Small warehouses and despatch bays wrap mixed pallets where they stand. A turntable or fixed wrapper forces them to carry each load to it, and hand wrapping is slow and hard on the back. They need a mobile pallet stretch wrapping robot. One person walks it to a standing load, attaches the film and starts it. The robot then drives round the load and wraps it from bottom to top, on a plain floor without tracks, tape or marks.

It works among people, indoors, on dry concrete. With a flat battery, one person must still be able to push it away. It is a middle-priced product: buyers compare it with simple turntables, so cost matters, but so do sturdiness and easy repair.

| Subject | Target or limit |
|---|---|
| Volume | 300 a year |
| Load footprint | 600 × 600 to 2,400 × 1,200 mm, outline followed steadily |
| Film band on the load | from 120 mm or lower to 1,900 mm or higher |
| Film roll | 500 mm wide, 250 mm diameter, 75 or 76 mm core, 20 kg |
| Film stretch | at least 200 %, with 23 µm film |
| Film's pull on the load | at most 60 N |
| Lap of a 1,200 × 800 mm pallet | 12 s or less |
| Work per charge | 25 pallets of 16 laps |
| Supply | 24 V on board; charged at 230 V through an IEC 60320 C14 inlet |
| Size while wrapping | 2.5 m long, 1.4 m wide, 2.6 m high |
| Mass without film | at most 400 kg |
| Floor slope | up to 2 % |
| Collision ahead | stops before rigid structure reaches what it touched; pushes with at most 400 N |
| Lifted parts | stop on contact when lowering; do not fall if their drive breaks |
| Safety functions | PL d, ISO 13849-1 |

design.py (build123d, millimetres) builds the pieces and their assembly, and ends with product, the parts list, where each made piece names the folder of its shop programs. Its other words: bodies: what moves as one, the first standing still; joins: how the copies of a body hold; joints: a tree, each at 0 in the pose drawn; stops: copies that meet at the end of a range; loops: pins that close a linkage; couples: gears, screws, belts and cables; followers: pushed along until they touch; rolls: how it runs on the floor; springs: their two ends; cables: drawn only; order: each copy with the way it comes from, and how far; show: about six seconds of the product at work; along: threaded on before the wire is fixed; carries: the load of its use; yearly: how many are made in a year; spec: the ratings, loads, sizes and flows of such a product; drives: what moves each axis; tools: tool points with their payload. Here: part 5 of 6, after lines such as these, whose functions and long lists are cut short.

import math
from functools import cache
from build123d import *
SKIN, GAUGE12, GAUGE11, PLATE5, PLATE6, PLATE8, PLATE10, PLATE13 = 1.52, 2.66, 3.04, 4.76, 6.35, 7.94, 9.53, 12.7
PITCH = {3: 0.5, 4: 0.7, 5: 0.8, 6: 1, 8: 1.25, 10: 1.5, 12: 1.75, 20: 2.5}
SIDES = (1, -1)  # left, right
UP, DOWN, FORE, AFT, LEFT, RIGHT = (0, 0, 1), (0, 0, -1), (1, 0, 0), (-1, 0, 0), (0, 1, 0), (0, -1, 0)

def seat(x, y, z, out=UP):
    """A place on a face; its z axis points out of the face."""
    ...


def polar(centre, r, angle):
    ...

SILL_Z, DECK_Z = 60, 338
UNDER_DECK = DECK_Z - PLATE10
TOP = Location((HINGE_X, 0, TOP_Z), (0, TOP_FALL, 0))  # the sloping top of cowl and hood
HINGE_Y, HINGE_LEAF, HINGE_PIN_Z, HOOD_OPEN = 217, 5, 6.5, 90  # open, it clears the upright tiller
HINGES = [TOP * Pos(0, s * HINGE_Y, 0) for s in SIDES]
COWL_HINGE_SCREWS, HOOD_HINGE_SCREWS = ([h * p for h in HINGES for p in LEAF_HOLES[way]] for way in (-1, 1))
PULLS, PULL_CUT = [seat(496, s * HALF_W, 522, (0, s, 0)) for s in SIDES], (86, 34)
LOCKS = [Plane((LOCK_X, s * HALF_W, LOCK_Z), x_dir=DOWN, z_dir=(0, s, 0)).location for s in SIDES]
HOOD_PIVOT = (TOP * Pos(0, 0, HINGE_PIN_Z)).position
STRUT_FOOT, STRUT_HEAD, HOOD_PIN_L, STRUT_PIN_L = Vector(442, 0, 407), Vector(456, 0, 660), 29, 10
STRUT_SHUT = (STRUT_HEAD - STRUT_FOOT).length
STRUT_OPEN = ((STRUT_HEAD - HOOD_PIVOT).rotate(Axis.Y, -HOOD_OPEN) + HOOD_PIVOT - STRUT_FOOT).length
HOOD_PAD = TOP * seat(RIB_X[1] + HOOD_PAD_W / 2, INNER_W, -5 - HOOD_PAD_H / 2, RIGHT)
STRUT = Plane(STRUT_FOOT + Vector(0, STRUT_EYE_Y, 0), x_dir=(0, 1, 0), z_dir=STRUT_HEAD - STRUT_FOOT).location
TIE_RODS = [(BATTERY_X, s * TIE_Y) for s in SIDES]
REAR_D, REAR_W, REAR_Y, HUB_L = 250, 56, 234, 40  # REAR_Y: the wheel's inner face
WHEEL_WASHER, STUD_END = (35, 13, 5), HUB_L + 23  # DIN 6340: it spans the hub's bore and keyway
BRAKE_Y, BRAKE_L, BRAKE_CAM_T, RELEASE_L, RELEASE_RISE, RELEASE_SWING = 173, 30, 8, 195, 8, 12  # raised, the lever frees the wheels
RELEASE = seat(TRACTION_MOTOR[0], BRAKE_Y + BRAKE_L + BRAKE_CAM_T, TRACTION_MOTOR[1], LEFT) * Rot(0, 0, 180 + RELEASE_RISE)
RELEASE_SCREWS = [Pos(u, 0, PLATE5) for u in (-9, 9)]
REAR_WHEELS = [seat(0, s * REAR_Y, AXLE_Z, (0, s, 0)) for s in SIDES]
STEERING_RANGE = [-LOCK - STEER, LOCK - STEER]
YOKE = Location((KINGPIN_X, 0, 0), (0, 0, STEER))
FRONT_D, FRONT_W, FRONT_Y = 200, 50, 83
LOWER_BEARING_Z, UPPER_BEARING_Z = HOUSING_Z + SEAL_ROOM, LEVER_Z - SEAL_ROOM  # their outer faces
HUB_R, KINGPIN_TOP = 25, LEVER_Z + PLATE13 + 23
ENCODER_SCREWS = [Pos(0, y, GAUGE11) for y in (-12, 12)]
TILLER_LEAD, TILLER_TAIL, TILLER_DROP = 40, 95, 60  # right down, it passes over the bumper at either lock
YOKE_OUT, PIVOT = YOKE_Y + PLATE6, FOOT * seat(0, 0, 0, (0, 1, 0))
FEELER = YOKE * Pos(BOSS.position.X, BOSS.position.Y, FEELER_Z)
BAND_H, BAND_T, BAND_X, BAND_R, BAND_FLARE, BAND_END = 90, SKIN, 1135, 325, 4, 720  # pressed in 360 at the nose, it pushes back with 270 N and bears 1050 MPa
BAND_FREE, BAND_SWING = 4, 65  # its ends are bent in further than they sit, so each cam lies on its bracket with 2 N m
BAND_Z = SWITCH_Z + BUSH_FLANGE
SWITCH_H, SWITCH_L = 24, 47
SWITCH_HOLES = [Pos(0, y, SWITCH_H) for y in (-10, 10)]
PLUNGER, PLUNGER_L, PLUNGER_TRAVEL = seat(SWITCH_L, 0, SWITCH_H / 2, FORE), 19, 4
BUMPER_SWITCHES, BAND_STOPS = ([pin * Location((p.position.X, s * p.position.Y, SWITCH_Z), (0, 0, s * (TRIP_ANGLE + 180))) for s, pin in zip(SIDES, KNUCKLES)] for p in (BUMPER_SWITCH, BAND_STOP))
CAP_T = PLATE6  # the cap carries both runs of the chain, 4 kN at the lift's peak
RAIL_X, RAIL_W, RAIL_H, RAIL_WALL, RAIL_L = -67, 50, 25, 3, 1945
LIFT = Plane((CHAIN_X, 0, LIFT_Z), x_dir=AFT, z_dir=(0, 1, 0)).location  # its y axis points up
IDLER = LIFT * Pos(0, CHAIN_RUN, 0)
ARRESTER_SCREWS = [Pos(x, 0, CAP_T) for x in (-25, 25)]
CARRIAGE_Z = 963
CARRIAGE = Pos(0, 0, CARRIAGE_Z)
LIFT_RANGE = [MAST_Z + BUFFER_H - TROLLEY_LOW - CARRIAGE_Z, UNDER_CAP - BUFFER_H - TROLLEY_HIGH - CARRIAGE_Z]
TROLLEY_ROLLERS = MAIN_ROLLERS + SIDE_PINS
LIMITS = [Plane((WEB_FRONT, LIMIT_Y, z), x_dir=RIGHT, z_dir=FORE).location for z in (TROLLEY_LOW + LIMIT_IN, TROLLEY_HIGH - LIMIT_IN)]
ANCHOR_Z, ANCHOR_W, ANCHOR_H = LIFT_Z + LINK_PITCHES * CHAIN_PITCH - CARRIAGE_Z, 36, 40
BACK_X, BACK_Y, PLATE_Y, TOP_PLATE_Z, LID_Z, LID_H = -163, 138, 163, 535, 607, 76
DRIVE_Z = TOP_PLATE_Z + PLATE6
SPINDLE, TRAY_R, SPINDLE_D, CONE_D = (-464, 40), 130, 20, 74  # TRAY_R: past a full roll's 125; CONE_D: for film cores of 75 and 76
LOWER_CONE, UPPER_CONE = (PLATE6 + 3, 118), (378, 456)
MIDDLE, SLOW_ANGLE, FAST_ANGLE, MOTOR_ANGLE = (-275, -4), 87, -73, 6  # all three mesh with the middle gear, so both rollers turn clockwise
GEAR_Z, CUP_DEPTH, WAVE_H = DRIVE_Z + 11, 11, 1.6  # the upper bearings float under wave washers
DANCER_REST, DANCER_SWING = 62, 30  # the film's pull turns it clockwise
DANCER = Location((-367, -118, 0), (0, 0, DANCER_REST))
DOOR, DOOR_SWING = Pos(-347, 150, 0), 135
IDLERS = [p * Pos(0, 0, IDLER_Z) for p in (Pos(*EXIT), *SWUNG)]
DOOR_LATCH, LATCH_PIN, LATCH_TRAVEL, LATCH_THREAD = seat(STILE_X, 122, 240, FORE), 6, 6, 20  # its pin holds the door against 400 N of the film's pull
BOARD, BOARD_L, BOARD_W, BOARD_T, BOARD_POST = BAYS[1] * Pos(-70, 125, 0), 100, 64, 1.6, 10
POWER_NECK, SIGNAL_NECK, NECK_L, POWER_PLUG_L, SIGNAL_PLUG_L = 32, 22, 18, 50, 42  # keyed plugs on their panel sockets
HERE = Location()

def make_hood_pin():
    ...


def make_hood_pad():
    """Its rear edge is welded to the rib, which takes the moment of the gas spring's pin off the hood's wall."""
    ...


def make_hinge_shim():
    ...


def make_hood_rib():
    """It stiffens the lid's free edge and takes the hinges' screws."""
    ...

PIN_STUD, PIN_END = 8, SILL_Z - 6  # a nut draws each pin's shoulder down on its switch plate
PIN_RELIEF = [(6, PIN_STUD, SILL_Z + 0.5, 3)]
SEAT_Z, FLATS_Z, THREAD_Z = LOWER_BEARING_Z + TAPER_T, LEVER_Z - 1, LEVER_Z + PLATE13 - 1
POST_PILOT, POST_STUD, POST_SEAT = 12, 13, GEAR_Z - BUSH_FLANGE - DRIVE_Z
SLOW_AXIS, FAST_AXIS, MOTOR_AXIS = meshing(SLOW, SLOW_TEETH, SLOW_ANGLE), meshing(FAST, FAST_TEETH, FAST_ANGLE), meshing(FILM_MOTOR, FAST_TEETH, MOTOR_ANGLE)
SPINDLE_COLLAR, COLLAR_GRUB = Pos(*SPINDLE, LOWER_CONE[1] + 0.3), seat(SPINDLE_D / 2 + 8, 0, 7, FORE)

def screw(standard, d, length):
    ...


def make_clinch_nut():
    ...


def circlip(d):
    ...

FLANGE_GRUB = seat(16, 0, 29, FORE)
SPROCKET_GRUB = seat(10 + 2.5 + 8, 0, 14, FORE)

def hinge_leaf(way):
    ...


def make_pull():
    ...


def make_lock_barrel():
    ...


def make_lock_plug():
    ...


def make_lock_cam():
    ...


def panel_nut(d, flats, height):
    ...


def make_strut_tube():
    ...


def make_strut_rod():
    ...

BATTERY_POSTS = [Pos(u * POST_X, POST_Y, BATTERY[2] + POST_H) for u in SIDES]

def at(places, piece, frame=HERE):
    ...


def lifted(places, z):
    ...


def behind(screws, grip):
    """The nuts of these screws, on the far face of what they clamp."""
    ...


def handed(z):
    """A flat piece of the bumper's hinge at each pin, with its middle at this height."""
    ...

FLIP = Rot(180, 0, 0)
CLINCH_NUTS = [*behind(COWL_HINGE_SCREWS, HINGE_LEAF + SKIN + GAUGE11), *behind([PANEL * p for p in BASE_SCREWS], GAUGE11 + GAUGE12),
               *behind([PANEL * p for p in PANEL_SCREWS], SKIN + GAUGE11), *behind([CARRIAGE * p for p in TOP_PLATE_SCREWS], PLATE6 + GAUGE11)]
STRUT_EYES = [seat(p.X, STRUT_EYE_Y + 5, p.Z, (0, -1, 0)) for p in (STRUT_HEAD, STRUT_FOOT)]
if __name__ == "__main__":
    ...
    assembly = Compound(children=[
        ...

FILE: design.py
        TOP * make_hood_rib(),  # Hood rib-1
        *at(HINGES, make_hinge_shim()),  # Hinge shim
        *at(HINGES, hinge_leaf(-1)),  # Fixed leaf
        *at(HINGES, hinge_leaf(1)),  # Hood leaf
        *at(COWL_HINGE_SCREWS, screw("ISO7380", 5, 12)),  # Hinge screw
        *at(HOOD_HINGE_SCREWS, screw("ISO7380", 5, 12)),  # Hood screw
        *at(behind(HOOD_HINGE_SCREWS, HINGE_LEAF + SKIN + GAUGE11), make_clinch_nut()),  # Hood nut
        *at(CLINCH_NUTS, make_clinch_nut()),  # Clinch nut
        *at(PULLS, make_pull()),  # Pull
        *at(LOCKS, make_lock_barrel()),  # Lock barrel
        *at(LOCKS, make_lock_plug()),  # Lock plug
        *at(LOCKS, make_lock_cam()),  # Lock cam
        *at(lifted(LOCKS, -SKIN), panel_nut(19, 22, 3)),  # Lock nut
        STRUT * make_strut_tube(),  # Strut tube-1
        STRUT * make_strut_rod(),  # Strut rod-1
        HOOD_PAD * make_hood_pad(),  # Hood pad-1
        STRUT_EYES[0] * Pos(0, 0, -HOOD_PIN_L) * make_hood_pin(),  # Hood pin-1
        *at(lifted(STRUT_EYES, 10.2), circlip(8)),  # Strut circlip
    ])


# ---- The product ----
STEEL, SHEET, BAR, SHAFT = "mild steel S235", "steel DC01", "free-cutting steel 11SMnPb30", "steel C45"
BLACK, RED, ZINC = "#26282b paint", "#f2184f paint", "zinc steel"
MADE = [  # material, finish, and the count of each piece
    (STEEL, BLACK, {"Deck": 1, "Axle cheek": 2, "Tail plate": 1, "Axle pad": 2, "Rear wall": 1, "Front wall": 1, "Floor plate": 1, "Control plate": 1, "Power plate": 1, "Shelf": 1,
                    "Nose box": 1, "Left bracket": 1, "Right bracket": 1, "Spring lug": 1, "Bulkhead": 1, "Cowl bracket": 2, "Battery tray": 1, "Battery clamp": 1, "Lock keeper": 2,
                    "Strut lug": 1, "Strut pin": 1, "Kingpin housing": 1, "Spring pin": 1, "Sensor bracket": 1, "Yoke cheek": 2, "Yoke bridge": 1, "Yoke web": 1, "Stop bar": 2, "Tiller tube": 1, "Tiller lug": 2, "Grip": 2, "Rod boss": 1,
                    "Switch plate": 2, "Band lug": 1, "Band leaf": 2, "Band knuckle": 2, "Band cam": 2,
                    "Mast": 1, "Mast foot": 1, "Cable lug": 1, "Limit cam": 2, "Guide rail": 2, "Gearbox pad": 1, "Bearing pad": 1, "Mast cap": 1, "Cover tab": 2, "Slot cover": 1, "Panel base": 1}),
    ("structural steel S355", BLACK, {"Kingpin": 1, "Front axle": 1, "Steering lever": 1, "Arm root": 1, "Arm post": 1, "Arm knee": 1, "Arm spigot": 1, "Arm low": 1, "Arm crank": 1, "Arm outer": 1}),
    (SHEET, BLACK, {"Side cover": 2, "Side guard": 1, "Hinge shim": 2, "Cowl top": 1, "Cowl left": 1, "Cowl right": 1}),
    (SHEET, RED, {"Hood wall": 1, "Hood lid": 1, "Carriage lid": 1, "Lid wall": 1, "Panel front": 1, "Panel side": 2}),
    (STEEL, RED, {"Hood rib": 1, "Hood pad": 1, "Hood pin": 1, "Roller pin": 4, "Trolley side": 2, "Trolley web": 1, "Rope lug": 1, "Release lever": 1, "Trolley axle": 2, "Bottom plate": 1, "Top plate": 1, "Carriage back": 1, "Carriage ear": 2, "Guard post": 2,
                  "Cable duct": 1, "Hanger": 1, "Plug bracket": 1, "Swing shaft": 1, "Swing arm": 2, "Door shaft": 1, "Lower door arm": 1, "Upper door arm": 1, "Door strip": 1, "Door stile": 1}),
    (SHEET, ZINC, {"Ear shim": 2}),
    (STEEL, ZINC, {"Chain anchor": 1, "Cam": 1, "Cam pin": 1, "Roller disc": 4, "Roller core": 2}),
    ("structural steel S355", ZINC, {"Roller shaft": 2}),
    (BAR, ZINC, {"Seal sleeve": 1, "Exit shaft": 1, "Idler shaft": 3, "Roll spindle": 1}),
    (SHAFT, ZINC, {"Tiller pin": 1, "Lift shaft": 1, "Idler pin": 1, "Left pin": 1, "Right pin": 1, "Cam post": 1}),
    (SHAFT, "chrome", {"Feeler rod": 1}),
    (SHAFT, "blackened steel", {"Slow gear": 1, "Fast gear": 2, "Middle gear": 1}),
    ("spring steel", "#1c1d20 paint", {"Bumper band": 1}),
    ("spring steel", "blackened steel", {"Steering spring": 1, "Tiller spring": 1, "Dancer spring": 1}),
    ("aluminium 6061-T6", "aluminium", {"Idler tube": 4, "Bearing cup": 4}),
    ("aluminium 5052-H32", "#7b828a paint", {"Legend plate": 1}),
    ("acetal (POM)", "black plastic", {"Spring mandrel": 1, "Lower cone": 1, "Upper cone": 1}),
    ("rubber", "#35363a rubber", {"Slow tread": 1, "Fast tread": 1}),
    ("ABS", "#26282b plastic", {"Head front": 1, "Head back": 1}),
    ("FR4", "green plastic", {"Relay board": 1}),
]
STANDARD = {  # screws, studs and rods that have no lock nut are set with medium thread locker
    "ISO4762 M3x6": {"Board screw": 4}, "ISO4762 M3x8": {"Inlet screw": 2}, "ISO4762 M4x10": {"Fixed end screw": 2, "Moving end screw": 2, "Corner screw": 4},
    "ISO4762 M4x16": {"Sensor screw": 4, "Bumper switch screw": 4}, "ISO4762 M4x20": {"Magnet screw": 2}, "ISO4762 M4x12": {"Anchor screw": 4}, "ISO4762 M4x30": {"Limit screw": 4},
    "ISO4762 M5x10": {"Power screw": 10}, "ISO4762 M6x6": {"Cam stop": 3}, "ISO4762 M6x10": {"Charger screw": 2}, "ISO4762 M6x16": {"Film motor screw": 4},
    "ISO4762 M8x16": {"Gearbox screw": 3, "Ear screw": 6, "Fuse screw": 1}, "ISO4762 M8x25": {"Anchor bolt": 2}, "ISO4762 M8x20": {"Housing screw": 4}, "ISO4762 M10x16": {"Steering stop": 1, "Rope screw": 1},
    "ISO4762 M10x12": {"Band stop": 2}, "ISO4762 M10x20": {"Mast bolt": 4}, "ISO4762 M10x25": {"Flange screw": 2}, "ISO4762 M10x30": {"Axle bolt": 4},
    "ISO7380 M4x6": {"Rail screw": 2, "Side guard screw": 3}, "ISO7380 M5x8": {"Base screw": 4, "Panel screw": 4, "Cap screw": 4, "Slot screw": 4, "Cover screw": 12, "Cowl screw": 8}, "ISO7380 M5x10": {"Cup screw": 12, "Pin screw": 1, "Release screw": 2, "Clip screw": 2, "Guard screw": 2}, "ISO7380 M5x12": {"Hinge screw": 4, "Hood screw": 4, "Top plate screw": 4},
    "ISO7380 M6x10": {"Lid screw": 3, "Earth screw": 1},
    "ISO10642 M6x16": {"Idler screw": 8}, "ISO7380 M8x20": {"Arrester screw": 2}, "ISO7380 M10x25": {"Spindle screw": 1},
    "ISO4017 M8x12": {"Rod screw": 2}, "ISO4017 M8x20": {"Arm bolt": 2, "Band bolt": 4}, "ISO4017 M8x25": {"Bracket bolt": 2}, "ISO4017 M8x70": {"Jack screw": 2}, "ISO4017 M8x90": {"Tension screw": 2},
    "ISO4026 M5x8": {"Gear grub": 3}, "ISO4026 M6x6": {"Insert grub": 1}, "ISO4026 M6x8": {"Sprocket grub": 1, "Collar grub": 1}, "TAPPING 4.2x19": {"Head screw": 4}, "ROD M8x250": {"Tie rod": 2},
    "ISO4032 M10": {"Eye nut": 2}, "ISO4035 M8": {"Pin nut": 2}, "ISO4035 M10": {"Stop nut": 1, "Band stop nut": 2, "Cam nut": 1}, "ISO4035 M20x1.5": {"Kingpin nut": 2}, "CLINCH M5": {"Hood nut": 4, "Clinch nut": 16},
    "ISO2338 4x20": {"Cross pin": 1}, "ISO7040 M8": {"Clamp nut": 2, "Bracket nut": 2, "Band nut": 4}, "ISO7040 M12": {"Wheel nut": 2},
    "ISO7089 M20": {"Cone washer": 1},
    "BEARING 6000": {"Idler outer ring": 8, "Idler inner ring": 8},
}


def thread(male, d, z0, z1, place=HERE, pitch=None):
    return {"male": male, "d": d, "pitch": pitch or PITCH[d], "from": list((place * Pos(0, 0, z0)).position), "to": list((place * Pos(0, 0, z1)).position)}


NECK, NECK_NUT = [thread(True, 22, 0, -12, pitch=1.5)], [thread(False, 22, 0, -5, pitch=1.5)]
ALLOY, PLASTIC, DARK = ("aluminium", "aluminium"), ("PA6", "black plastic"), ("steel", "black paint")
BRIGHT, SPRUNG, RUBBER, BRONZE = ("steel", "steel"), ("spring steel", "blackened spring steel"), ("rubber", "black rubber"), ("phosphor bronze", "bronze")
UNITS = {  # what it is sold as: its pieces, each with count, (material, finish), grams and threads
    "transaxle with motor 24 V 400 W 3000 rpm, 35:1 gearbox with differential, two-channel encoder, spring brake 4 N m 24 V 0.6 A with latching hand release and its switch, keyed plug 2 x 75 A + 10 poles": {
        "Transaxle case": (1, ALLOY, 6500), "Traction motor": (1, DARK, 5200), "Traction brake": (1, DARK, 900), "Half shaft": (2, BRIGHT, 800, [thread(True, 12, HUB_L - 1, STUD_END)]),
        "Brake cam": (1, BRIGHT, 60, [thread(False, 5, -PLATE5, -PLATE5 - BRAKE_CAM_T, p) for p in RELEASE_SCREWS]), "Traction plug": (1, PLASTIC, 45)},
    "drive wheel 250 x 56, solid tyre on a cast centre, bore 20 with keyway, 200 kg": {"Rear rim": (2, ("aluminium", "#d4d4d2 paint"), 1300), "Rear tyre": (2, RUBBER, 1100)},
    "wheel 200 x 50, solid tyre on a cast centre, two sealed ball bearings, bore 20, 150 kg": {
        "Front rim": (2, ("aluminium", "#b8babb paint"), 800), "Front tyre": (2, ("rubber", "#4a5158 rubber"), 650), "Front bearing": (2, BRIGHT, 100)},
    "trolley wheel 260 x 85 with block tread, air tyre 3.00-4, two ball bearings, bore 20, 150 kg": {"Feeler rim": (1, ("steel", "#1690e0 paint"), 814), "Feeler tyre": (1, RUBBER, 1080), "Feeler bearing": (1, BRIGHT, 150)},
    "track roller 43 x 14, acetal tyre moulded round a sealed ball bearing 6001": {"Guide roller": (8, ("acetal (POM)", "white plastic"), 30), "Guide inner ring": (8, BRIGHT, 7)},
    "taper roller bearing 30206, 30 x 62 x 17.25": {"Taper cup": (2, ("bearing steel 100Cr6", "ground steel"), 76), "Taper cone": (2, ("bearing steel 100Cr6", "ground steel"), 154)},
    "rotary shaft seal 40 x 62 x 7, type AS, NBR": {"Kingpin seal": (2, RUBBER, 14)}, "straight cone-head grease nipple M6": {"Grease nipple": (1, BRIGHT, 3, [thread(True, 6, 0, -5.5)])},
    "sealed ball bearing 6002-2RS, 15 x 32 x 9": {"Roller outer ring": (4, ("bearing steel 100Cr6", "ground steel"), 19), "Roller inner ring": (4, ("bearing steel 100Cr6", "ground steel"), 11)},
    "wave spring washer for bearing 6002, 31.6 x 26.4 x 0.4, free height 3, 50 N": {"Wave washer": (2, SPRUNG, 0.8)},
    "worm gear motor 24 V 180 W 1750 rpm, gearbox 80:1, 39 N m, hollow shaft 20, spring brake 1 N m 24 V 0.4 A, encoder, keyed plug 2 x 40 A + 6 poles": {
        "Lift gearbox": (1, ALLOY, 1750), "Lift motor": (1, DARK, 3700), "Lift quill": (1, BRIGHT, 650), "Lift plug": (1, PLASTIC, 55)},
    "self-retracting fall arrester for loads to 140 kg, 2 m of steel rope 4, locks at 0.5 m/s": {"Fall arrester": (1, ALLOY, 950, [thread(False, 8, -CAP_T, -CAP_T - 16, p) for p in ARRESTER_SCREWS])},
    "swaged eye terminal for steel rope 4, hole 10.5": {"Rope eye": (1, BRIGHT, 30)},
    "pair of end brackets with strain relief, for energy chain 15 x 30, radius 60, 980 long": {"Fixed end": (1, PLASTIC, 16), "Moving end": (1, PLASTIC, 16)},
    "gear motor 24 V 250 W, planetary gearbox 12:1, 262 rpm, 7.8 N m, shaft 15": {
        "Film motor": (1, DARK, 4000, [thread(False, 6, 0, -14, Pos(*polar((0, 0), 32, a))) for a in (45, 135, 225, 315)]), "Film motor shaft": (1, BRIGHT, 120)},
    "two-bolt flange bearing unit, shaft 20, bolts 90 apart, with one grub screw": {"Flange housing": (1, ("cast iron", "green paint"), 388), "Flange insert": (1, BRIGHT, 72, [thread(False, 6, -2, -6, FLANGE_GRUB)])},
    "sprocket 08B-1, 15 teeth, bore 20, keyway 6": {"Drive sprocket": (1, BRIGHT, 341, [thread(False, 6, 2, -7.5, SPROCKET_GRUB)])},
    "idler sprocket 08B-1, 15 teeth, with sealed ball bearing, bore 20": {"Top sprocket": (1, BRIGHT, 150), "Top sprocket bearing": (1, BRIGHT, 30)},
    "roller chain 08B-1, simplex, 304 pitches": {"Chain": (1, BRIGHT, 2700)}, "connecting link 08B-1 with bent attachments K2 and spring clip": {"Connecting link": (1, BRIGHT, 16)},
    "parallel key DIN 6885 A 6 x 6 x 28": {"Wheel key": (2, BRIGHT, 8)}, "parallel key DIN 6885 A 6 x 6 x 25": {"Sprocket key": (1, BRIGHT, 7)},
    "parallel key DIN 6885 A 6 x 6 x 50": {"Gearbox key": (1, BRIGHT, 14)}, "parallel key DIN 6885 A 5 x 5 x 22": {"Gear key": (3, BRIGHT, 4)},
    "shaft circlip DIN 471 8 x 0.8, groove 7.6 x 0.9": {"Strut circlip": (2, SPRUNG, 0.235)}, "shaft circlip DIN 471 12 x 1, groove 11.5 x 1.1": {"Guide circlip": (8, SPRUNG, 0.496), "Gear circlip": (1, SPRUNG, 0.496)},
    "set collar DIN 705 A 20, 20 x 32 x 14": {"Spindle collar": (1, BRIGHT, 52, [thread(False, 6, -2, -8, COLLAR_GRUB)])},
    "shaft circlip DIN 471 20 x 1.2, groove 19 x 1.3": {"Front circlip": (2, SPRUNG, 1.308), "Feeler circlip": (2, SPRUNG, 1.308), "Idler circlip": (1, SPRUNG, 1.308), "Spindle circlip": (2, SPRUNG, 1.308)},
    "flanged plain bush 12 x 14 x 8, flange 20, self-lubricating": {"Swing bush": (4, BRONZE, 5), "Band bush": (4, BRONZE, 5), "Gear bush": (2, BRONZE, 5)},
    "thick hardened washer DIN 6340, 13 x 35 x 5": {"Wheel washer": (2, BRIGHT, 33)},
    "plug for square tube 30 x 30": {"Post plug": (1, ("HDPE", "black plastic"), 8)},
    "index plunger M12 x 1.5, sprung pin 6, stroke 6, with lock nut": {
        "Latch body": (1, BRIGHT, 19, [thread(True, 12, 0, LATCH_THREAD, pitch=1.5)]), "Latch pin": (1, DARK, 16), "Latch nut": (1, BRIGHT, 8, [thread(False, 12, 0, -6, pitch=1.5)])},
    "hexagon weld nut DIN 929 M12 x 1.5": {"Latch weld nut": (1, ("steel", RED), 15, [thread(False, 12, 0, -10, pitch=1.5)])},
    "rubber buffer 30 x 50, stud M8": {"Buffer": (2, RUBBER, 60, [thread(True, 8, 0, -8)])}, "polyurethane rubber buffer 40 x 40, stud M8": {"Arm buffer": (1, ("rubber", "#e8e6e0 rubber"), 85, [thread(True, 8, 0, -8)])},
    "rubber grommet, hole 20, wall 5": {"Wall grommet": (4, RUBBER, 3)}, "rubber grommet, hole 50, wall 5": {"Rear grommet": (1, RUBBER, 8)},
    "rubber grommet, hole 50, wall 10": {"Foot grommet": (1, RUBBER, 11)}, "rubber grommet, hole 30, wall 3": {"Back grommet": (1, RUBBER, 4)}, "rubber cable bush for tube 40 x 15": {"Web grommet": (2, RUBBER, 3)},
    "rubber grommet, hole 20, wall 6": {"Panel grommet": (1, RUBBER, 3)}, "rubber grommet, hole 20, wall 6.5": {"Plate grommet": (1, RUBBER, 3)},
    "oval rubber grommet, hole 90 x 40, wall 5": {"Bay grommet": (3, RUBBER, 10)}, "oval rubber grommet, hole 110 x 56, wall 10": {"Deck grommet": (1, RUBBER, 22)},
    "eye bolt M10 x 75": {"Spring eye": (1, BRIGHT, 60, [thread(True, 10, -16, -85)])},
    "hexagon standoff M6 x 64, male and female": {"Lid post": (3, BRIGHT, 40, [thread(True, 6, 0, -6), thread(False, 6, 0, -14, Pos(0, 0, LID_Z - SKIN - DRIVE_Z))])},
    "hexagon standoff M3 x 10, male and female": {"Board post": (4, ("brass", "brass"), 2, [thread(True, 3, 0, -5), thread(False, 3, BOARD_POST, BOARD_POST - 7)])},
    "die-cast hinge 70 x 60, 30 kg a pair": {"Fixed leaf": (2, ("zinc", "black paint"), 75), "Hood leaf": (2, ("zinc", "black paint"), 70)},
    "recessed pull 94 x 42, snap-in": {"Pull": (2, ("ABS", "black plastic"), 18)},
    "cam lock 19 x 16, cam 35, keyed alike": {"Lock barrel": (2, ("zinc", "black paint"), 18, [thread(True, 19, 0, -16, pitch=1)]), "Lock plug": (2, ("zinc", "black paint"), 14),
                                              "Lock cam": (2, BRIGHT, 9), "Lock nut": (2, BRIGHT, 3, [thread(False, 19, 0, -3, pitch=1)])},
    "gas spring with eyes 6/15, stroke 150, 300 N": {"Strut tube": (1, DARK, 95), "Strut rod": (1, ("steel", "chrome"), 55)},
    "die-cast safety limit switch with roller plunger, 2 NC forced open at 3 mm, 24 V 3 A, M12 plug": {
        "Bumper switch": (2, ALLOY, 95, [thread(False, 4, -SWITCH_H, -SWITCH_H / 2, p) for p in SWITCH_HOLES]), "Bumper plunger": (2, BRIGHT, 13)},
    "limit switch with roller plunger, 1 NC, 24 V 3 A, M12 plug": {"Limit switch": (2, PLASTIC, 80), "Limit plunger": (2, BRIGHT, 13)},
    "analogue inductive sensor 24 V, 0 to 10 V, range 4, M8 plug": {"Dancer sensor": (1, PLASTIC, 20)},
    "absolute magnetic angle sensor 24 V, 14 bit, 2 safe channels, M12 plug": {"Corner sensor": (1, ALLOY, 30, [thread(False, 4, -GAUGE11, -GAUGE11 - 9, p) for p in ENCODER_SCREWS])},
    "position magnet in a hexagon holder, stud M8": {"Corner magnet": (1, ("stainless steel 304", "steel"), 11, [thread(True, 8, 0, -12)])},
    "coded magnetic safety switch 24 V, 2 channels, on within 5 mm, off beyond 15, M8 plug": {"Door catch": (1, PLASTIC, 12)}, "coded magnet for that guard sensor": {"Door magnet": (1, PLASTIC, 14)},
    "pressure-sensitive safety bumper pad, 25 thick, made to shape, 24 V, 4 wires": {"Safety pad": (1, ("rubber", "#f2184f rubber"), 1650)},
    "photocell M18, 24 V PNP, diffuse, range 1.5 m, M12 plug": {"Photocell": (1, ("ABS", "light grey plastic"), 20, [thread(True, 18, 0, -25, pitch=1)]), "Photocell nut": (1, PLASTIC, 2, [thread(False, 18, 0, -4, pitch=1)])},
    "touch screen 7 inch, 24 V 7 W, with spring clips": {"Screen": (1, ("ABS", "#8d8a86 plastic"), 560), "Screen glass": (1, ("glass", "#d9cdb4 plastic"), 40)},
    "potentiometer 10 k, 22 mm, with knob": {"Knob": (3, PLASTIC, 25, NECK)},
    "one-piece push button 22 mm, green, 1 NO, 24 V 2 A": {"Start button": (1, ("PA6", "green plastic"), 20, NECK)},
    "one-piece push button 22 mm, yellow, 1 NO, 24 V 2 A": {"Reset button": (1, ("PA6", "yellow plastic"), 20, NECK)},
    "one-piece emergency stop button 22 mm, 40 mm head, twist release, 2 NC, 24 V 2 A": {"Stop button": (2, ("PA6", "red plastic"), 55, NECK)},
    "emergency stop legend disc 66": {"Stop disc": (1, ("ABS", "yellow plastic"), 6)}, "emergency stop guard collar 66": {"Stop guard": (1, ("ABS", "yellow plastic"), 30)},
    "key switch 22 mm, 1 NO, 24 V 6 A": {"Key switch": (1, PLASTIC, 40, NECK)},
    "buzzer 22 mm with flashing amber light, 24 V 30 mA, 85 dB": {"Buzzer": (1, ("PC", "orange plastic"), 22, NECK)},

    "fixing nut M22 x 1.5": {"Control nut": (9, PLASTIC, 1.5, NECK_NUT)},
    "push button 12 mm, momentary, 1 NO, 24 V 2 A": {"Tiller button": (2, ("PA6", "red plastic"), 8, [thread(True, 12, 0, -12, pitch=0.75)]), "Tiller button nut": (2, BRIGHT, 1.3, [thread(False, 12, 0, -3, pitch=0.75)])},
    "keyed plug and panel socket M32, 2 poles of 40 A and 16 of 5 A": {"Power plug": (2, PLASTIC, 130, [thread(True, POWER_NECK, 0, -NECK_L, pitch=1.5)]), "Plug nut": (2, BRIGHT, 12, [thread(False, POWER_NECK, 0, -5, pitch=1.5)])},
    "keyed plug and panel socket M22, 19 poles of 6 A": {"Signal plug": (3, PLASTIC, 60, [thread(True, SIGNAL_NECK, 0, -NECK_L, pitch=1.5)]), "Signal nut": (3, BRIGHT, 8, NECK_NUT)},
    "battery isolator 24 V 150 A with key": {"Isolator": (1, ("PA6", "red plastic"), 150, [thread(True, 22, 0, 12, pitch=1.5)]), "Isolator nut": (1, BRIGHT, 8, NECK_NUT)},
    "appliance inlet IEC 60320 C14, 230 V 10 A, screwed, with insulating boot": {"Mains inlet": (1, PLASTIC, 18)},
    "battery gauge 24 V, snap-in": {"Battery gauge": (1, ("ABS", "black plastic"), 45)},
    "crimp ring lug M6 for 2.5 mm2": {"Earth lug": (1, ("copper", "zinc steel"), 2)}, "serrated lock washer DIN 6798 A 6.4": {"Earth lock washer": (1, ("spring steel", ZINC), 0.35)},
    "cable clip 19 x 19 with its tie, self-adhesive": {"Cable clip": (6, PLASTIC, 2)}, "screw-on steel clip for a cable of 5, hole 5.3": {"Shelf clip": (2, BRIGHT, 5)},
    "terminal strip, 20 ways in two tiers, on a self-adhesive foot": {"Panel terminals": (1, ("PA6", "white plastic"), 35)},
    "DIN rail 35 x 7.5, 300 long": {"DIN rail": (1, ("steel", ZINC), 110)},
    "PLC 24 V 6 W, 16 inputs, 2 encoder counters, 12 outputs, 6 analogue in, 3 analogue out, DIN rail clip": {"PLC": (1, ("ABS", "light grey plastic"), 450)},
    "safety controller 24 V 3 W, PL d, 20 inputs, safe speed and angle monitor, monitored reset, contactor feedback, 2 redundant relay outputs 6 A, DIN rail clip": {"Safety controller": (1, ("ABS", "yellow plastic"), 260)},
    "DC/DC converter 24 V to 24 V 4 A, DIN rail clip": {"Converter": (1, ("ABS", "grey plastic"), 220)},
    "terminal blocks 20 A, 16 of three tiers, 48 ways, DIN rail clip": {"Terminals": (1, ("PA6", "grey plastic"), 300)},
    "DC motor drive 24 V 70 A, four quadrants, with safe enable": {"Traction drive": (1, ALLOY, 600)}, "DC motor drive 24 V 30 A, four quadrants, with safe enable, limit inputs, brake output and its own fuse": {"Motor drive": (2, ALLOY, 350)},
    "DC contactor 24 V 150 A, coil 0.5 A, with mirror contact": {"Contactor": (1, PLASTIC, 400)}, "fuse 5 A 32 V in its holder": {"Control fuse": (1, PLASTIC, 90)},
    "battery terminal fuse 125 A 58 V in its covered holder": {"Main fuse": (1, ("PA6", "red plastic"), 110)}, "rubber boot for a battery post 20": {"Post boot": (3, RUBBER, 8)},
    "sealed lead-acid battery 12 V 100 Ah": {"Battery": (2, ("ABS", "dark grey plastic"), 30500, [thread(False, 8, 0, -18, p) for p in BATTERY_POSTS])},
    "battery charger 230 V in by a fused and earthed lead, 24 V 15 A out by fused leads, with drive inhibit": {"Charger": (1, ALLOY, 1900)},
}
pieces, COUNT = {}, {}
for material, finish, names in MADE:
    for name, count in names.items():
        pieces[name], COUNT[name] = {"folder": name.lower().replace(" ", "_"), "material": material, "finish": finish}, count
for size, names in STANDARD.items():
    for name, count in names.items():
        pieces[name], COUNT[name] = {"bought": size, "finish": ZINC} if size.startswith("ISO7380") or name == "Ear screw" else {"bought": size}, count
for sold_as, names in UNITS.items():
    for name, (count, (material, finish), grams, *threads) in names.items():
        pieces[name], COUNT[name] = {"bought": sold_as, "material": material, "finish": finish, "grams": grams, **({"threads": threads[0]} if threads else {})}, count
pieces["Deck"]["threads"] = [thread(False, 8, DECK_Z, UNDER_DECK, Pos(*p)) for p in TIE_RODS]
pieces["Kingpin"]["threads"] = [thread(True, 20, THREAD_Z + 3, KINGPIN_TOP, pitch=1.5)]
pieces["Cam post"]["threads"] = [thread(True, 10, -6, -POST_STUD)]
pieces["Left pin"]["threads"] = pieces["Right pin"]["threads"] = [thread(True, PIN_STUD, PIN_RELIEF[0][2], PIN_END)]


def c(names):
    """Copies from a list with commas: "Cam-2" is one, "Cam" is all of them."""
    return [copy for n in names.split(", ") for copy in ([n] if n not in COUNT else [f"{n}-{k + 1}" for k in range(COUNT[n])])]


def way(place, local=UP):
    return list((place * Pos(local)).position - place.position)


def hinge(name, on, place, **more):
    return {"name": name, "type": "hinge", "on": on, "moves": name, "at": list(place.position), "axis": way(place), **more}


def plunger(name, on, switch):
    return {"name": name, "type": "slide", "on": on, "moves": name, "at": list((switch * PLUNGER).position), "axis": way(switch, AFT), "range": [0, 7]}


def joined(how, first, others):
    return [[first, other, how] for other in c(others)]


def paired(how, firsts, seconds):
    return [[a, b, how] for a, b in zip(c(firsts), c(seconds))]


def put(names, source=UP, travel=60, **more):
    return [{"put": c(names) if names[0] != "@" else [names], "from": list(source), "travel": travel, **more}]


def numbered(name, numbers):
    return ", ".join(f"{name}-{k}" for k in numbers)


def each(names, source=UP, travel=60):
    return [step for copy in c(names) for step in put(copy, source, travel)]


def along(names, places, travel=40, local=UP):
    """Each copy comes in along the axis of its place; those that share a direction go in one step."""
    sets = {}
    for copy, place in zip(c(names), places, strict=True):
        sets.setdefault(tuple(round(v, 6) for v in way(place, local)), []).append(copy)
    return [{"put": copies, "from": list(source), "travel": travel} for source, copies in sets.items()]


def path(names, *moves):
    return [{"put": c(names) if names[0] != "@" else [names], "path": [list(m) for m in moves]}]


def laid(names, how):
    return [{"put": c(names), "in_place": how}]


def group(name, *lists):
    return [{"group": name, "steps": [step for steps in lists for step in steps]}]


HANDS = ((1, "left", LEFT), (2, "right", RIGHT))
AHEAD, ACROSS, ACROSS_BACK = way(YOKE, FORE), way(YOKE, LEFT), way(YOKE, RIGHT)
IDLER_NAMES = ["exit idler", "dancer idler", "door idler", "entry idler"]

bodies = {
    "frame": [],
    **{f"{hand} wheel": c(f"Half shaft-{k}, Wheel key-{k}, Rear rim-{k}, Rear tyre-{k}, Wheel washer-{k}, Wheel nut-{k}") for k, hand, _ in HANDS},
    "steering": c("Kingpin, Taper cone, Seal sleeve, Steering lever, Kingpin nut, Corner magnet, Spring pin, Yoke cheek, Yoke bridge, Yoke web, Stop bar, Front axle, Front bearing, Front circlip, Tiller pin, Pin screw, Spring mandrel, "
                  "Tiller spring, Arm root, Arm post, Post plug, Arm knee, Arm spigot, Arm low, Arm crank, Arm outer, Rod boss, Arm bolt, Rod screw, Feeler rod, Feeler bearing, Feeler circlip"),
    **{f"{hand} front wheel": c(f"Front rim-{k}, Front tyre-{k}") for k, hand, _ in HANDS},
    "tiller": c("Tiller tube, Tiller lug, Grip, Head front, Head back, Head screw, Tiller button, Tiller button nut"),
    "feeler": c("Feeler rim, Feeler tyre"),
    "brake release": c("Brake cam, Release lever, Release screw"),
    "lift shaft": c("Lift shaft, Sprocket key, Gearbox key, Drive sprocket, Sprocket grub, Lift quill, Flange insert, Insert grub"),
    "top sprocket": c("Top sprocket"),
    "lift": c("Trolley side, Trolley web, Chain anchor, Connecting link, Anchor screw, Anchor bolt, Rope lug, Rope eye, Rope screw, Moving end, Moving end screw, Cable duct, Web grommet, "
              "Hanger, Plug bracket, Back grommet, Guard screw, Ear shim, Wave washer, Safety pad, Photocell nut, Clinch nut-13, Clinch nut-14, Clinch nut-15, Clinch nut-16, "
              "Trolley axle, Roller pin, Guide inner ring, Guide circlip, Limit switch, Limit screw, Bottom plate, Carriage back, Carriage ear, Guard post, "
              "Ear screw, Top plate, Top plate screw, Bearing cup, Cup screw, Roller outer ring, Film motor, Film motor screw, Swing bush, Exit shaft, Idler inner ring-1, Idler inner ring-2, "
              "Idler screw-1, Idler screw-2, Cam stop, Cam post, Cam nut, Gear circlip, Dancer spring, Dancer sensor, Door catch, Photocell, Sensor screw, Roll spindle, Spindle screw, Cone washer, Spindle collar, Collar grub, Spindle circlip, "
              "Power plug-1, Plug nut-1, Cable clip, Plate grommet, Lid post, Carriage lid, Lid wall, Lid screw"),
    **{f"guide roller {k}": c(f"Guide roller-{k}") for k in range(1, 9)},
    **{f"{name.lower()} roller": c(f"Roller shaft-{k}, Roller core-{k}, Roller disc-{2 * k - 1}, Roller disc-{2 * k}, Roller inner ring-{2 * k - 1}, Roller inner ring-{2 * k}, {name} tread, {name} gear-1, Gear key-{k}, Gear grub-{k}")
       for k, name in ((1, "Slow"), (2, "Fast"))},
    "film motor": c("Film motor shaft, Fast gear-2, Gear key-3, Gear grub-3"),
    "middle gear": c("Middle gear, Gear bush"),
    "dancer": c("Swing shaft, Swing arm, Idler shaft-1, Cam, Cross pin, Cam pin") + [f"{n}-{k}" for n in ("Idler inner ring", "Idler screw") for k in (3, 4)],
    "door": c("Door shaft, Lower door arm, Upper door arm, Door strip, Door stile, Side guard, Side guard screw, Latch weld nut, Latch nut, Latch body, Door magnet, Magnet screw, Idler shaft-2, Idler shaft-3")
            + [f"{n}-{k}" for n in ("Idler inner ring", "Idler screw") for k in range(5, 9)],
    "door latch": c("Latch pin"),
    **{name: c(f"Idler tube-{k}, Idler outer ring-{2 * k - 1}, Idler outer ring-{2 * k}") for k, name in enumerate(IDLER_NAMES, 1)},
    "low limit": c("Limit plunger-1"), "high limit": c("Limit plunger-2"),
    **{f"{hand} band end": [f"Band {n}-{k}" for n in ("knuckle", "leaf", "cam")] + [f"Band {n}-{2 * k - i}" for n in ("bush", "bolt", "nut") for i in (0, 1)] + c("Bumper band") * (k == 1) for k, hand, _ in HANDS},
    **{f"{hand} bumper switch": c(f"Bumper plunger-{k}") for k, hand, _ in HANDS},
    "lower cone": c("Lower cone"), "upper cone": c("Upper cone"),
    "hood": c("Hood wall, Hood lid, Hood rib, Hood leaf, Hood screw, Hood nut, Pull, Lock barrel, Lock nut, Hood pad, Hood pin, Strut circlip-1"),
    **{f"{hand} lock": c(f"Lock plug-{k}, Lock cam-{k}") for k, hand, _ in HANDS},
    "strut": c("Strut tube"), "strut rod": c("Strut rod"),
}
joints = [
    *[hinge(f"{hand} wheel", "frame", seat(*REAR_WHEELS[k - 1].position, LEFT)) for k, hand, _ in HANDS],
    hinge("steering", "frame", YOKE * Pos(0, 0, LOWER_BEARING_Z), range=STEERING_RANGE, holds_by="load"),  # the load pushes the feeler against the spring
    *[hinge(f"{hand} front wheel", "steering", YOKE * seat(0, s * FRONT_Y, FRONT_D / 2, LEFT)) for s, (_, hand, _) in zip(SIDES, HANDS)],
    hinge("tiller", "steering", YOKE * PIVOT, range=[0, TILLER_DROP], holds_by="hand"),
    hinge("feeler", "steering", FEELER),
    hinge("brake release", "frame", RELEASE, range=[0, RELEASE_SWING], holds_by=["Traction brake-1", "Brake cam-1"]),
    {"name": "lift", "type": "slide", "on": "frame", "moves": "lift", "at": [RAIL_X, 0, CARRIAGE_Z + ANCHOR_Z], "axis": list(UP), "range": LIFT_RANGE},
    *[plunger(name, "lift", CARRIAGE * p) for name, p in zip(("low limit", "high limit"), LIMITS)],
    *[hinge(f"{hand} band end", "frame", p, range=[0, BAND_SWING], holds_by="load") for p, (_, hand, _) in zip(handed(BAND_Z + BAND_H / 2), HANDS)],  # the band between them is their spring
    *[plunger(f"{hand} bumper switch", "frame", BUMPER_SWITCHES[k - 1]) for k, hand, _ in HANDS],
    hinge("lift shaft", "frame", LIFT), hinge("top sprocket", "frame", IDLER),
    *[hinge(f"guide roller {k}", "lift", CARRIAGE * p) for k, p in enumerate(TROLLEY_ROLLERS, 1)],
    hinge("fast roller", "lift", CARRIAGE * FAST_AXIS), hinge("slow roller", "lift", CARRIAGE * SLOW_AXIS), hinge("film motor", "lift", CARRIAGE * MOTOR_AXIS * Pos(0, 0, GEAR_Z)),
    hinge("middle gear", "lift", CARRIAGE * Pos(*MIDDLE, GEAR_Z)),
    hinge("dancer", "lift", CARRIAGE * DANCER * FLIP, range=[0, DANCER_SWING], holds_by="load"),
    hinge("door", "lift", CARRIAGE * DOOR, range=[0, DOOR_SWING], holds_by=["Latch pin-1", "Carriage back-1"], after={"door latch": LATCH_TRAVEL}),
    {"name": "door latch", "type": "slide", "on": "door", "moves": "door latch", "at": list((CARRIAGE * DOOR_LATCH).position), "axis": list(FORE), "range": [0, LATCH_TRAVEL], "holds_by": "hand"},
    *[hinge(name, on, CARRIAGE * p) for name, on, p in zip(IDLER_NAMES, ("lift", "dancer", "door", "door"), IDLERS)],
    *[hinge(name, "lift", CARRIAGE * Pos(*SPINDLE, z)) for name, (z, _) in (("lower cone", LOWER_CONE), ("upper cone", UPPER_CONE))],
    hinge("hood", "frame", seat(*HOOD_PIVOT, RIGHT), range=[0, HOOD_OPEN], holds_by="hand", after={"tiller": TILLER_DROP, "left lock": 90, "right lock": 90}),  # the gas spring holds it open
    *[hinge(f"{hand} lock", "hood", seat(*LOCKS[k - 1].position, LEFT), range=[0, 90], holds_by=[f"Lock barrel-{k}", f"Lock plug-{k}"]) for k, hand, _ in HANDS],
    hinge("strut", "frame", seat(*STRUT.position, LEFT), range=[-15, 25]),
    {"name": "strut rod", "type": "slide", "on": "strut", "moves": "strut rod", "at": list(STRUT.position), "axis": way(STRUT), "range": [0, STRUT_OPEN - STRUT_SHUT]},
]
joins = [
    *joined("weld", "Deck-1", "Axle cheek, Tail plate, Rear wall, Front wall, Control plate, Power plate, Nose box, Spring lug, Bulkhead, Cowl bracket, Battery tray, Lock keeper, Strut lug"),  # MIG
    *paired("weld", "Axle cheek", "Axle pad"), *joined("weld", "Tail plate-1", "Axle cheek, Axle pad"), *joined("weld", "Rear wall-1", "Axle cheek, Floor plate"),
    *joined("weld", "Front wall-1", "Floor plate, Shelf, Left bracket"), *joined("weld", "Shelf-1", "Nose box, Left bracket"),
    ["Strut lug-1", "Strut pin-1", "weld"], ["Steering lever-1", "Spring pin-1", "weld"], ["Cam-1", "Cam pin-1", "weld"],
    *paired("weld", "Left bracket, Right bracket, Right bracket", "Switch plate, Band lug"), *paired("weld", "Band knuckle, Band knuckle", "Band leaf, Band cam"),
    *joined("weld", "Hood wall-1", "Hood lid, Hood rib, Hood pad"), ["Hood lid-1", "Hood rib-1", "weld"], *joined("weld", "Hood pad-1", "Hood rib, Hood pin"), *joined("weld", "Cowl top-1", "Cowl left, Cowl right"),
    *joined("weld", "Yoke bridge-1", "Kingpin, Yoke cheek"), *joined("weld", "Yoke cheek-1", "Front axle, Yoke web, Stop bar"), *joined("weld", "Yoke cheek-2", "Front axle, Yoke web, Stop bar, Arm root, Arm post"),
    ["Arm root-1", "Arm post-1", "weld"], ["Arm post-1", "Post plug-1", "press"],
    *joined("weld", "Arm knee-1", "Arm root, Arm spigot"), *joined("weld", "Arm crank-1", "Arm low, Arm outer"), ["Arm outer-1", "Rod boss-1", "weld"],
    *joined("weld", "Tiller tube-1", "Tiller lug, Grip"),
    *joined("weld", "Mast-1", "Mast foot, Cable lug, Guide rail, Gearbox pad, Bearing pad"), *paired("weld", "Mast foot, Mast cap", "Limit cam"), *paired("weld", "Mast foot, Mast cap", "Cover tab"),
    *joined("weld", "Trolley web-1", "Trolley side, Rope lug, Roller pin, Cable duct"), *joined("weld", "Trolley side-1", "Trolley axle, Cable duct"), *joined("weld", "Trolley side-2", "Trolley axle"),
    *joined("weld", "Bottom plate-1", "Carriage back, Carriage ear, Guard post"), *joined("weld", "Carriage back-1", "Carriage ear, Hanger"), ["Carriage ear-1", "Plug bracket-1", "weld"], ["Carriage lid-1", "Lid wall-1", "weld"],
    *joined("weld", "Panel front-1", "Panel side"), *joined("weld", "Swing shaft-1", "Swing arm"), ["Door stile-1", "Latch weld nut-1", "weld"],
    *[join for arm in c("Lower door arm, Upper door arm") for join in joined("weld", arm, "Door shaft, Door strip, Door stile")],
    *[[f"{a}-{k}", f"{b}-{2 * k - i}", "weld"] for a, b in (("Roller shaft", "Roller disc"), ("Roller core", "Roller disc")) for k in (1, 2) for i in (0, 1)],
    *paired("overmould", "Roller core", "Slow tread, Fast tread"), ["Bottom plate-1", "Safety pad-1", "glue"], ["Panel base-1", "Panel terminals-1", "glue"], *paired("glue", ", ".join(["Carriage back"] * 5 + ["Top plate"]), "Cable clip"),
    ["Cam-1", "Cross pin-1", "press"], *joined("press", "Cable duct-1", "Web grommet"),
    *joined("press", "Kingpin housing-1", "Taper cup, Kingpin seal"), ["Kingpin-1", "Taper cone-1", "press"], *paired("press", "Battery-2, Battery-1, Battery-2", "Post boot"),
    *joined("press", "Bottom plate-1", "Swing bush-1, Swing bush-3"), *joined("press", "Top plate-1", "Swing bush-2, Swing bush-4"),
    *[[f"{a}-{k}", f"{b}-{2 * k - i}", "press"] for a, b, n in (("Idler tube", "Idler outer ring", 4), ("Roller shaft", "Roller inner ring", 2), ("Band knuckle", "Band bush", 2), ("Middle gear", "Gear bush", 1)) for k in range(1, n + 1) for i in (0, 1)],
    *[[shaft, f"Idler inner ring-{2 * k - i}", "press"] for k, shaft in enumerate(c("Exit shaft, Idler shaft"), 1) for i in (0, 1)],
    *joined("snap", "Hood wall-1", "Pull"), ["Panel front-1", "Screen-1", "snap"], ["Cowl top-1", "Battery gauge-1", "snap"],
    *paired("snap", "Front wall, Front wall, Front wall, Nose box, Rear wall, Control plate, Power plate, Power plate, Deck, Mast, Top plate, Mast foot, Carriage back",
            "Wall grommet, Rear grommet, Bay grommet, Deck grommet, Panel grommet, Plate grommet, Foot grommet, Back grommet"),
    *joined("snap", "DIN rail-1", "PLC, Safety controller, Converter, Terminals"), *joined("press", "Hood rib-1", "Hood nut"),
    *paired("press", ", ".join(["Bulkhead"] * 4 + ["Mast"] * 4 + ["Panel base"] * 4 + ["Carriage back"] * 4), "Clinch nut"),
    *joined("snap", "Front axle-1", "Front circlip"), *joined("snap", "Feeler rod-1", "Feeler circlip"), *joined("snap", "Roll spindle-1", "Spindle circlip"),
    *paired("snap", "Idler pin, Hood pin, Strut pin, Cam post", "Idler circlip, Strut circlip, Gear circlip"), *paired("snap", "Trolley axle, Trolley axle, Roller pin", "Guide circlip"),
]


def idler_steps(k, shaft):
    return group(f"idler {k}", put(f"Idler tube-{k}"), put(shaft, UP, 540), put(f"Idler outer ring-{2 * k - 1}, Idler inner ring-{2 * k - 1}", DOWN), put(f"Idler outer ring-{2 * k}, Idler inner ring-{2 * k}"))


def roller_steps(k, tread):
    return group(f"roller {k}", put(f"Roller shaft-{k}"), put(f"Roller disc-{2 * k - 1}", DOWN), put(f"Roller disc-{2 * k}", UP, 100), put(f"Roller core-{k}", UP, 600), put(tread, UP, 600),
                 put(f"Roller outer ring-{2 * k - 1}, Roller inner ring-{2 * k - 1}", DOWN), put(f"Roller outer ring-{2 * k}, Roller inner ring-{2 * k}"))


def swung_steps(k, source):
    """An idler goes in sideways between the two arms of the dancer or the door."""
    return [*idler_steps(k, f"Idler shaft-{k - 1}"), *put(f"@idler {k}", source), *put(f"Idler screw-{2 * k - 1}", DOWN), *put(f"Idler screw-{2 * k}")]


def knuckle_steps(k, out):
    inward = [-v for v in out]
    return [*group(f"knuckle {k}", put(f"Band knuckle-{k}"), put(f"Band leaf-{k}", out), put(f"Band cam-{k}", inward), put(f"Band bush-{2 * k - 1}", DOWN), put(f"Band bush-{2 * k}")), *put(f"@knuckle {k}", inward)]


def guide_steps(k):
    out = way(TROLLEY_ROLLERS[k - 1])
    return [*put(f"Guide roller-{k}, Guide inner ring-{k}", out, 25), *put(f"Guide circlip-{k}", out, 20)]


def swung(place, angle):
    """Dancer and door are lowered into their bushes turned aside by this angle."""
    return {"at": list((CARRIAGE * place).position), "axis": list(UP), "angle": angle}


def turned_with(frame, places):
    return [frame * p for p in places]
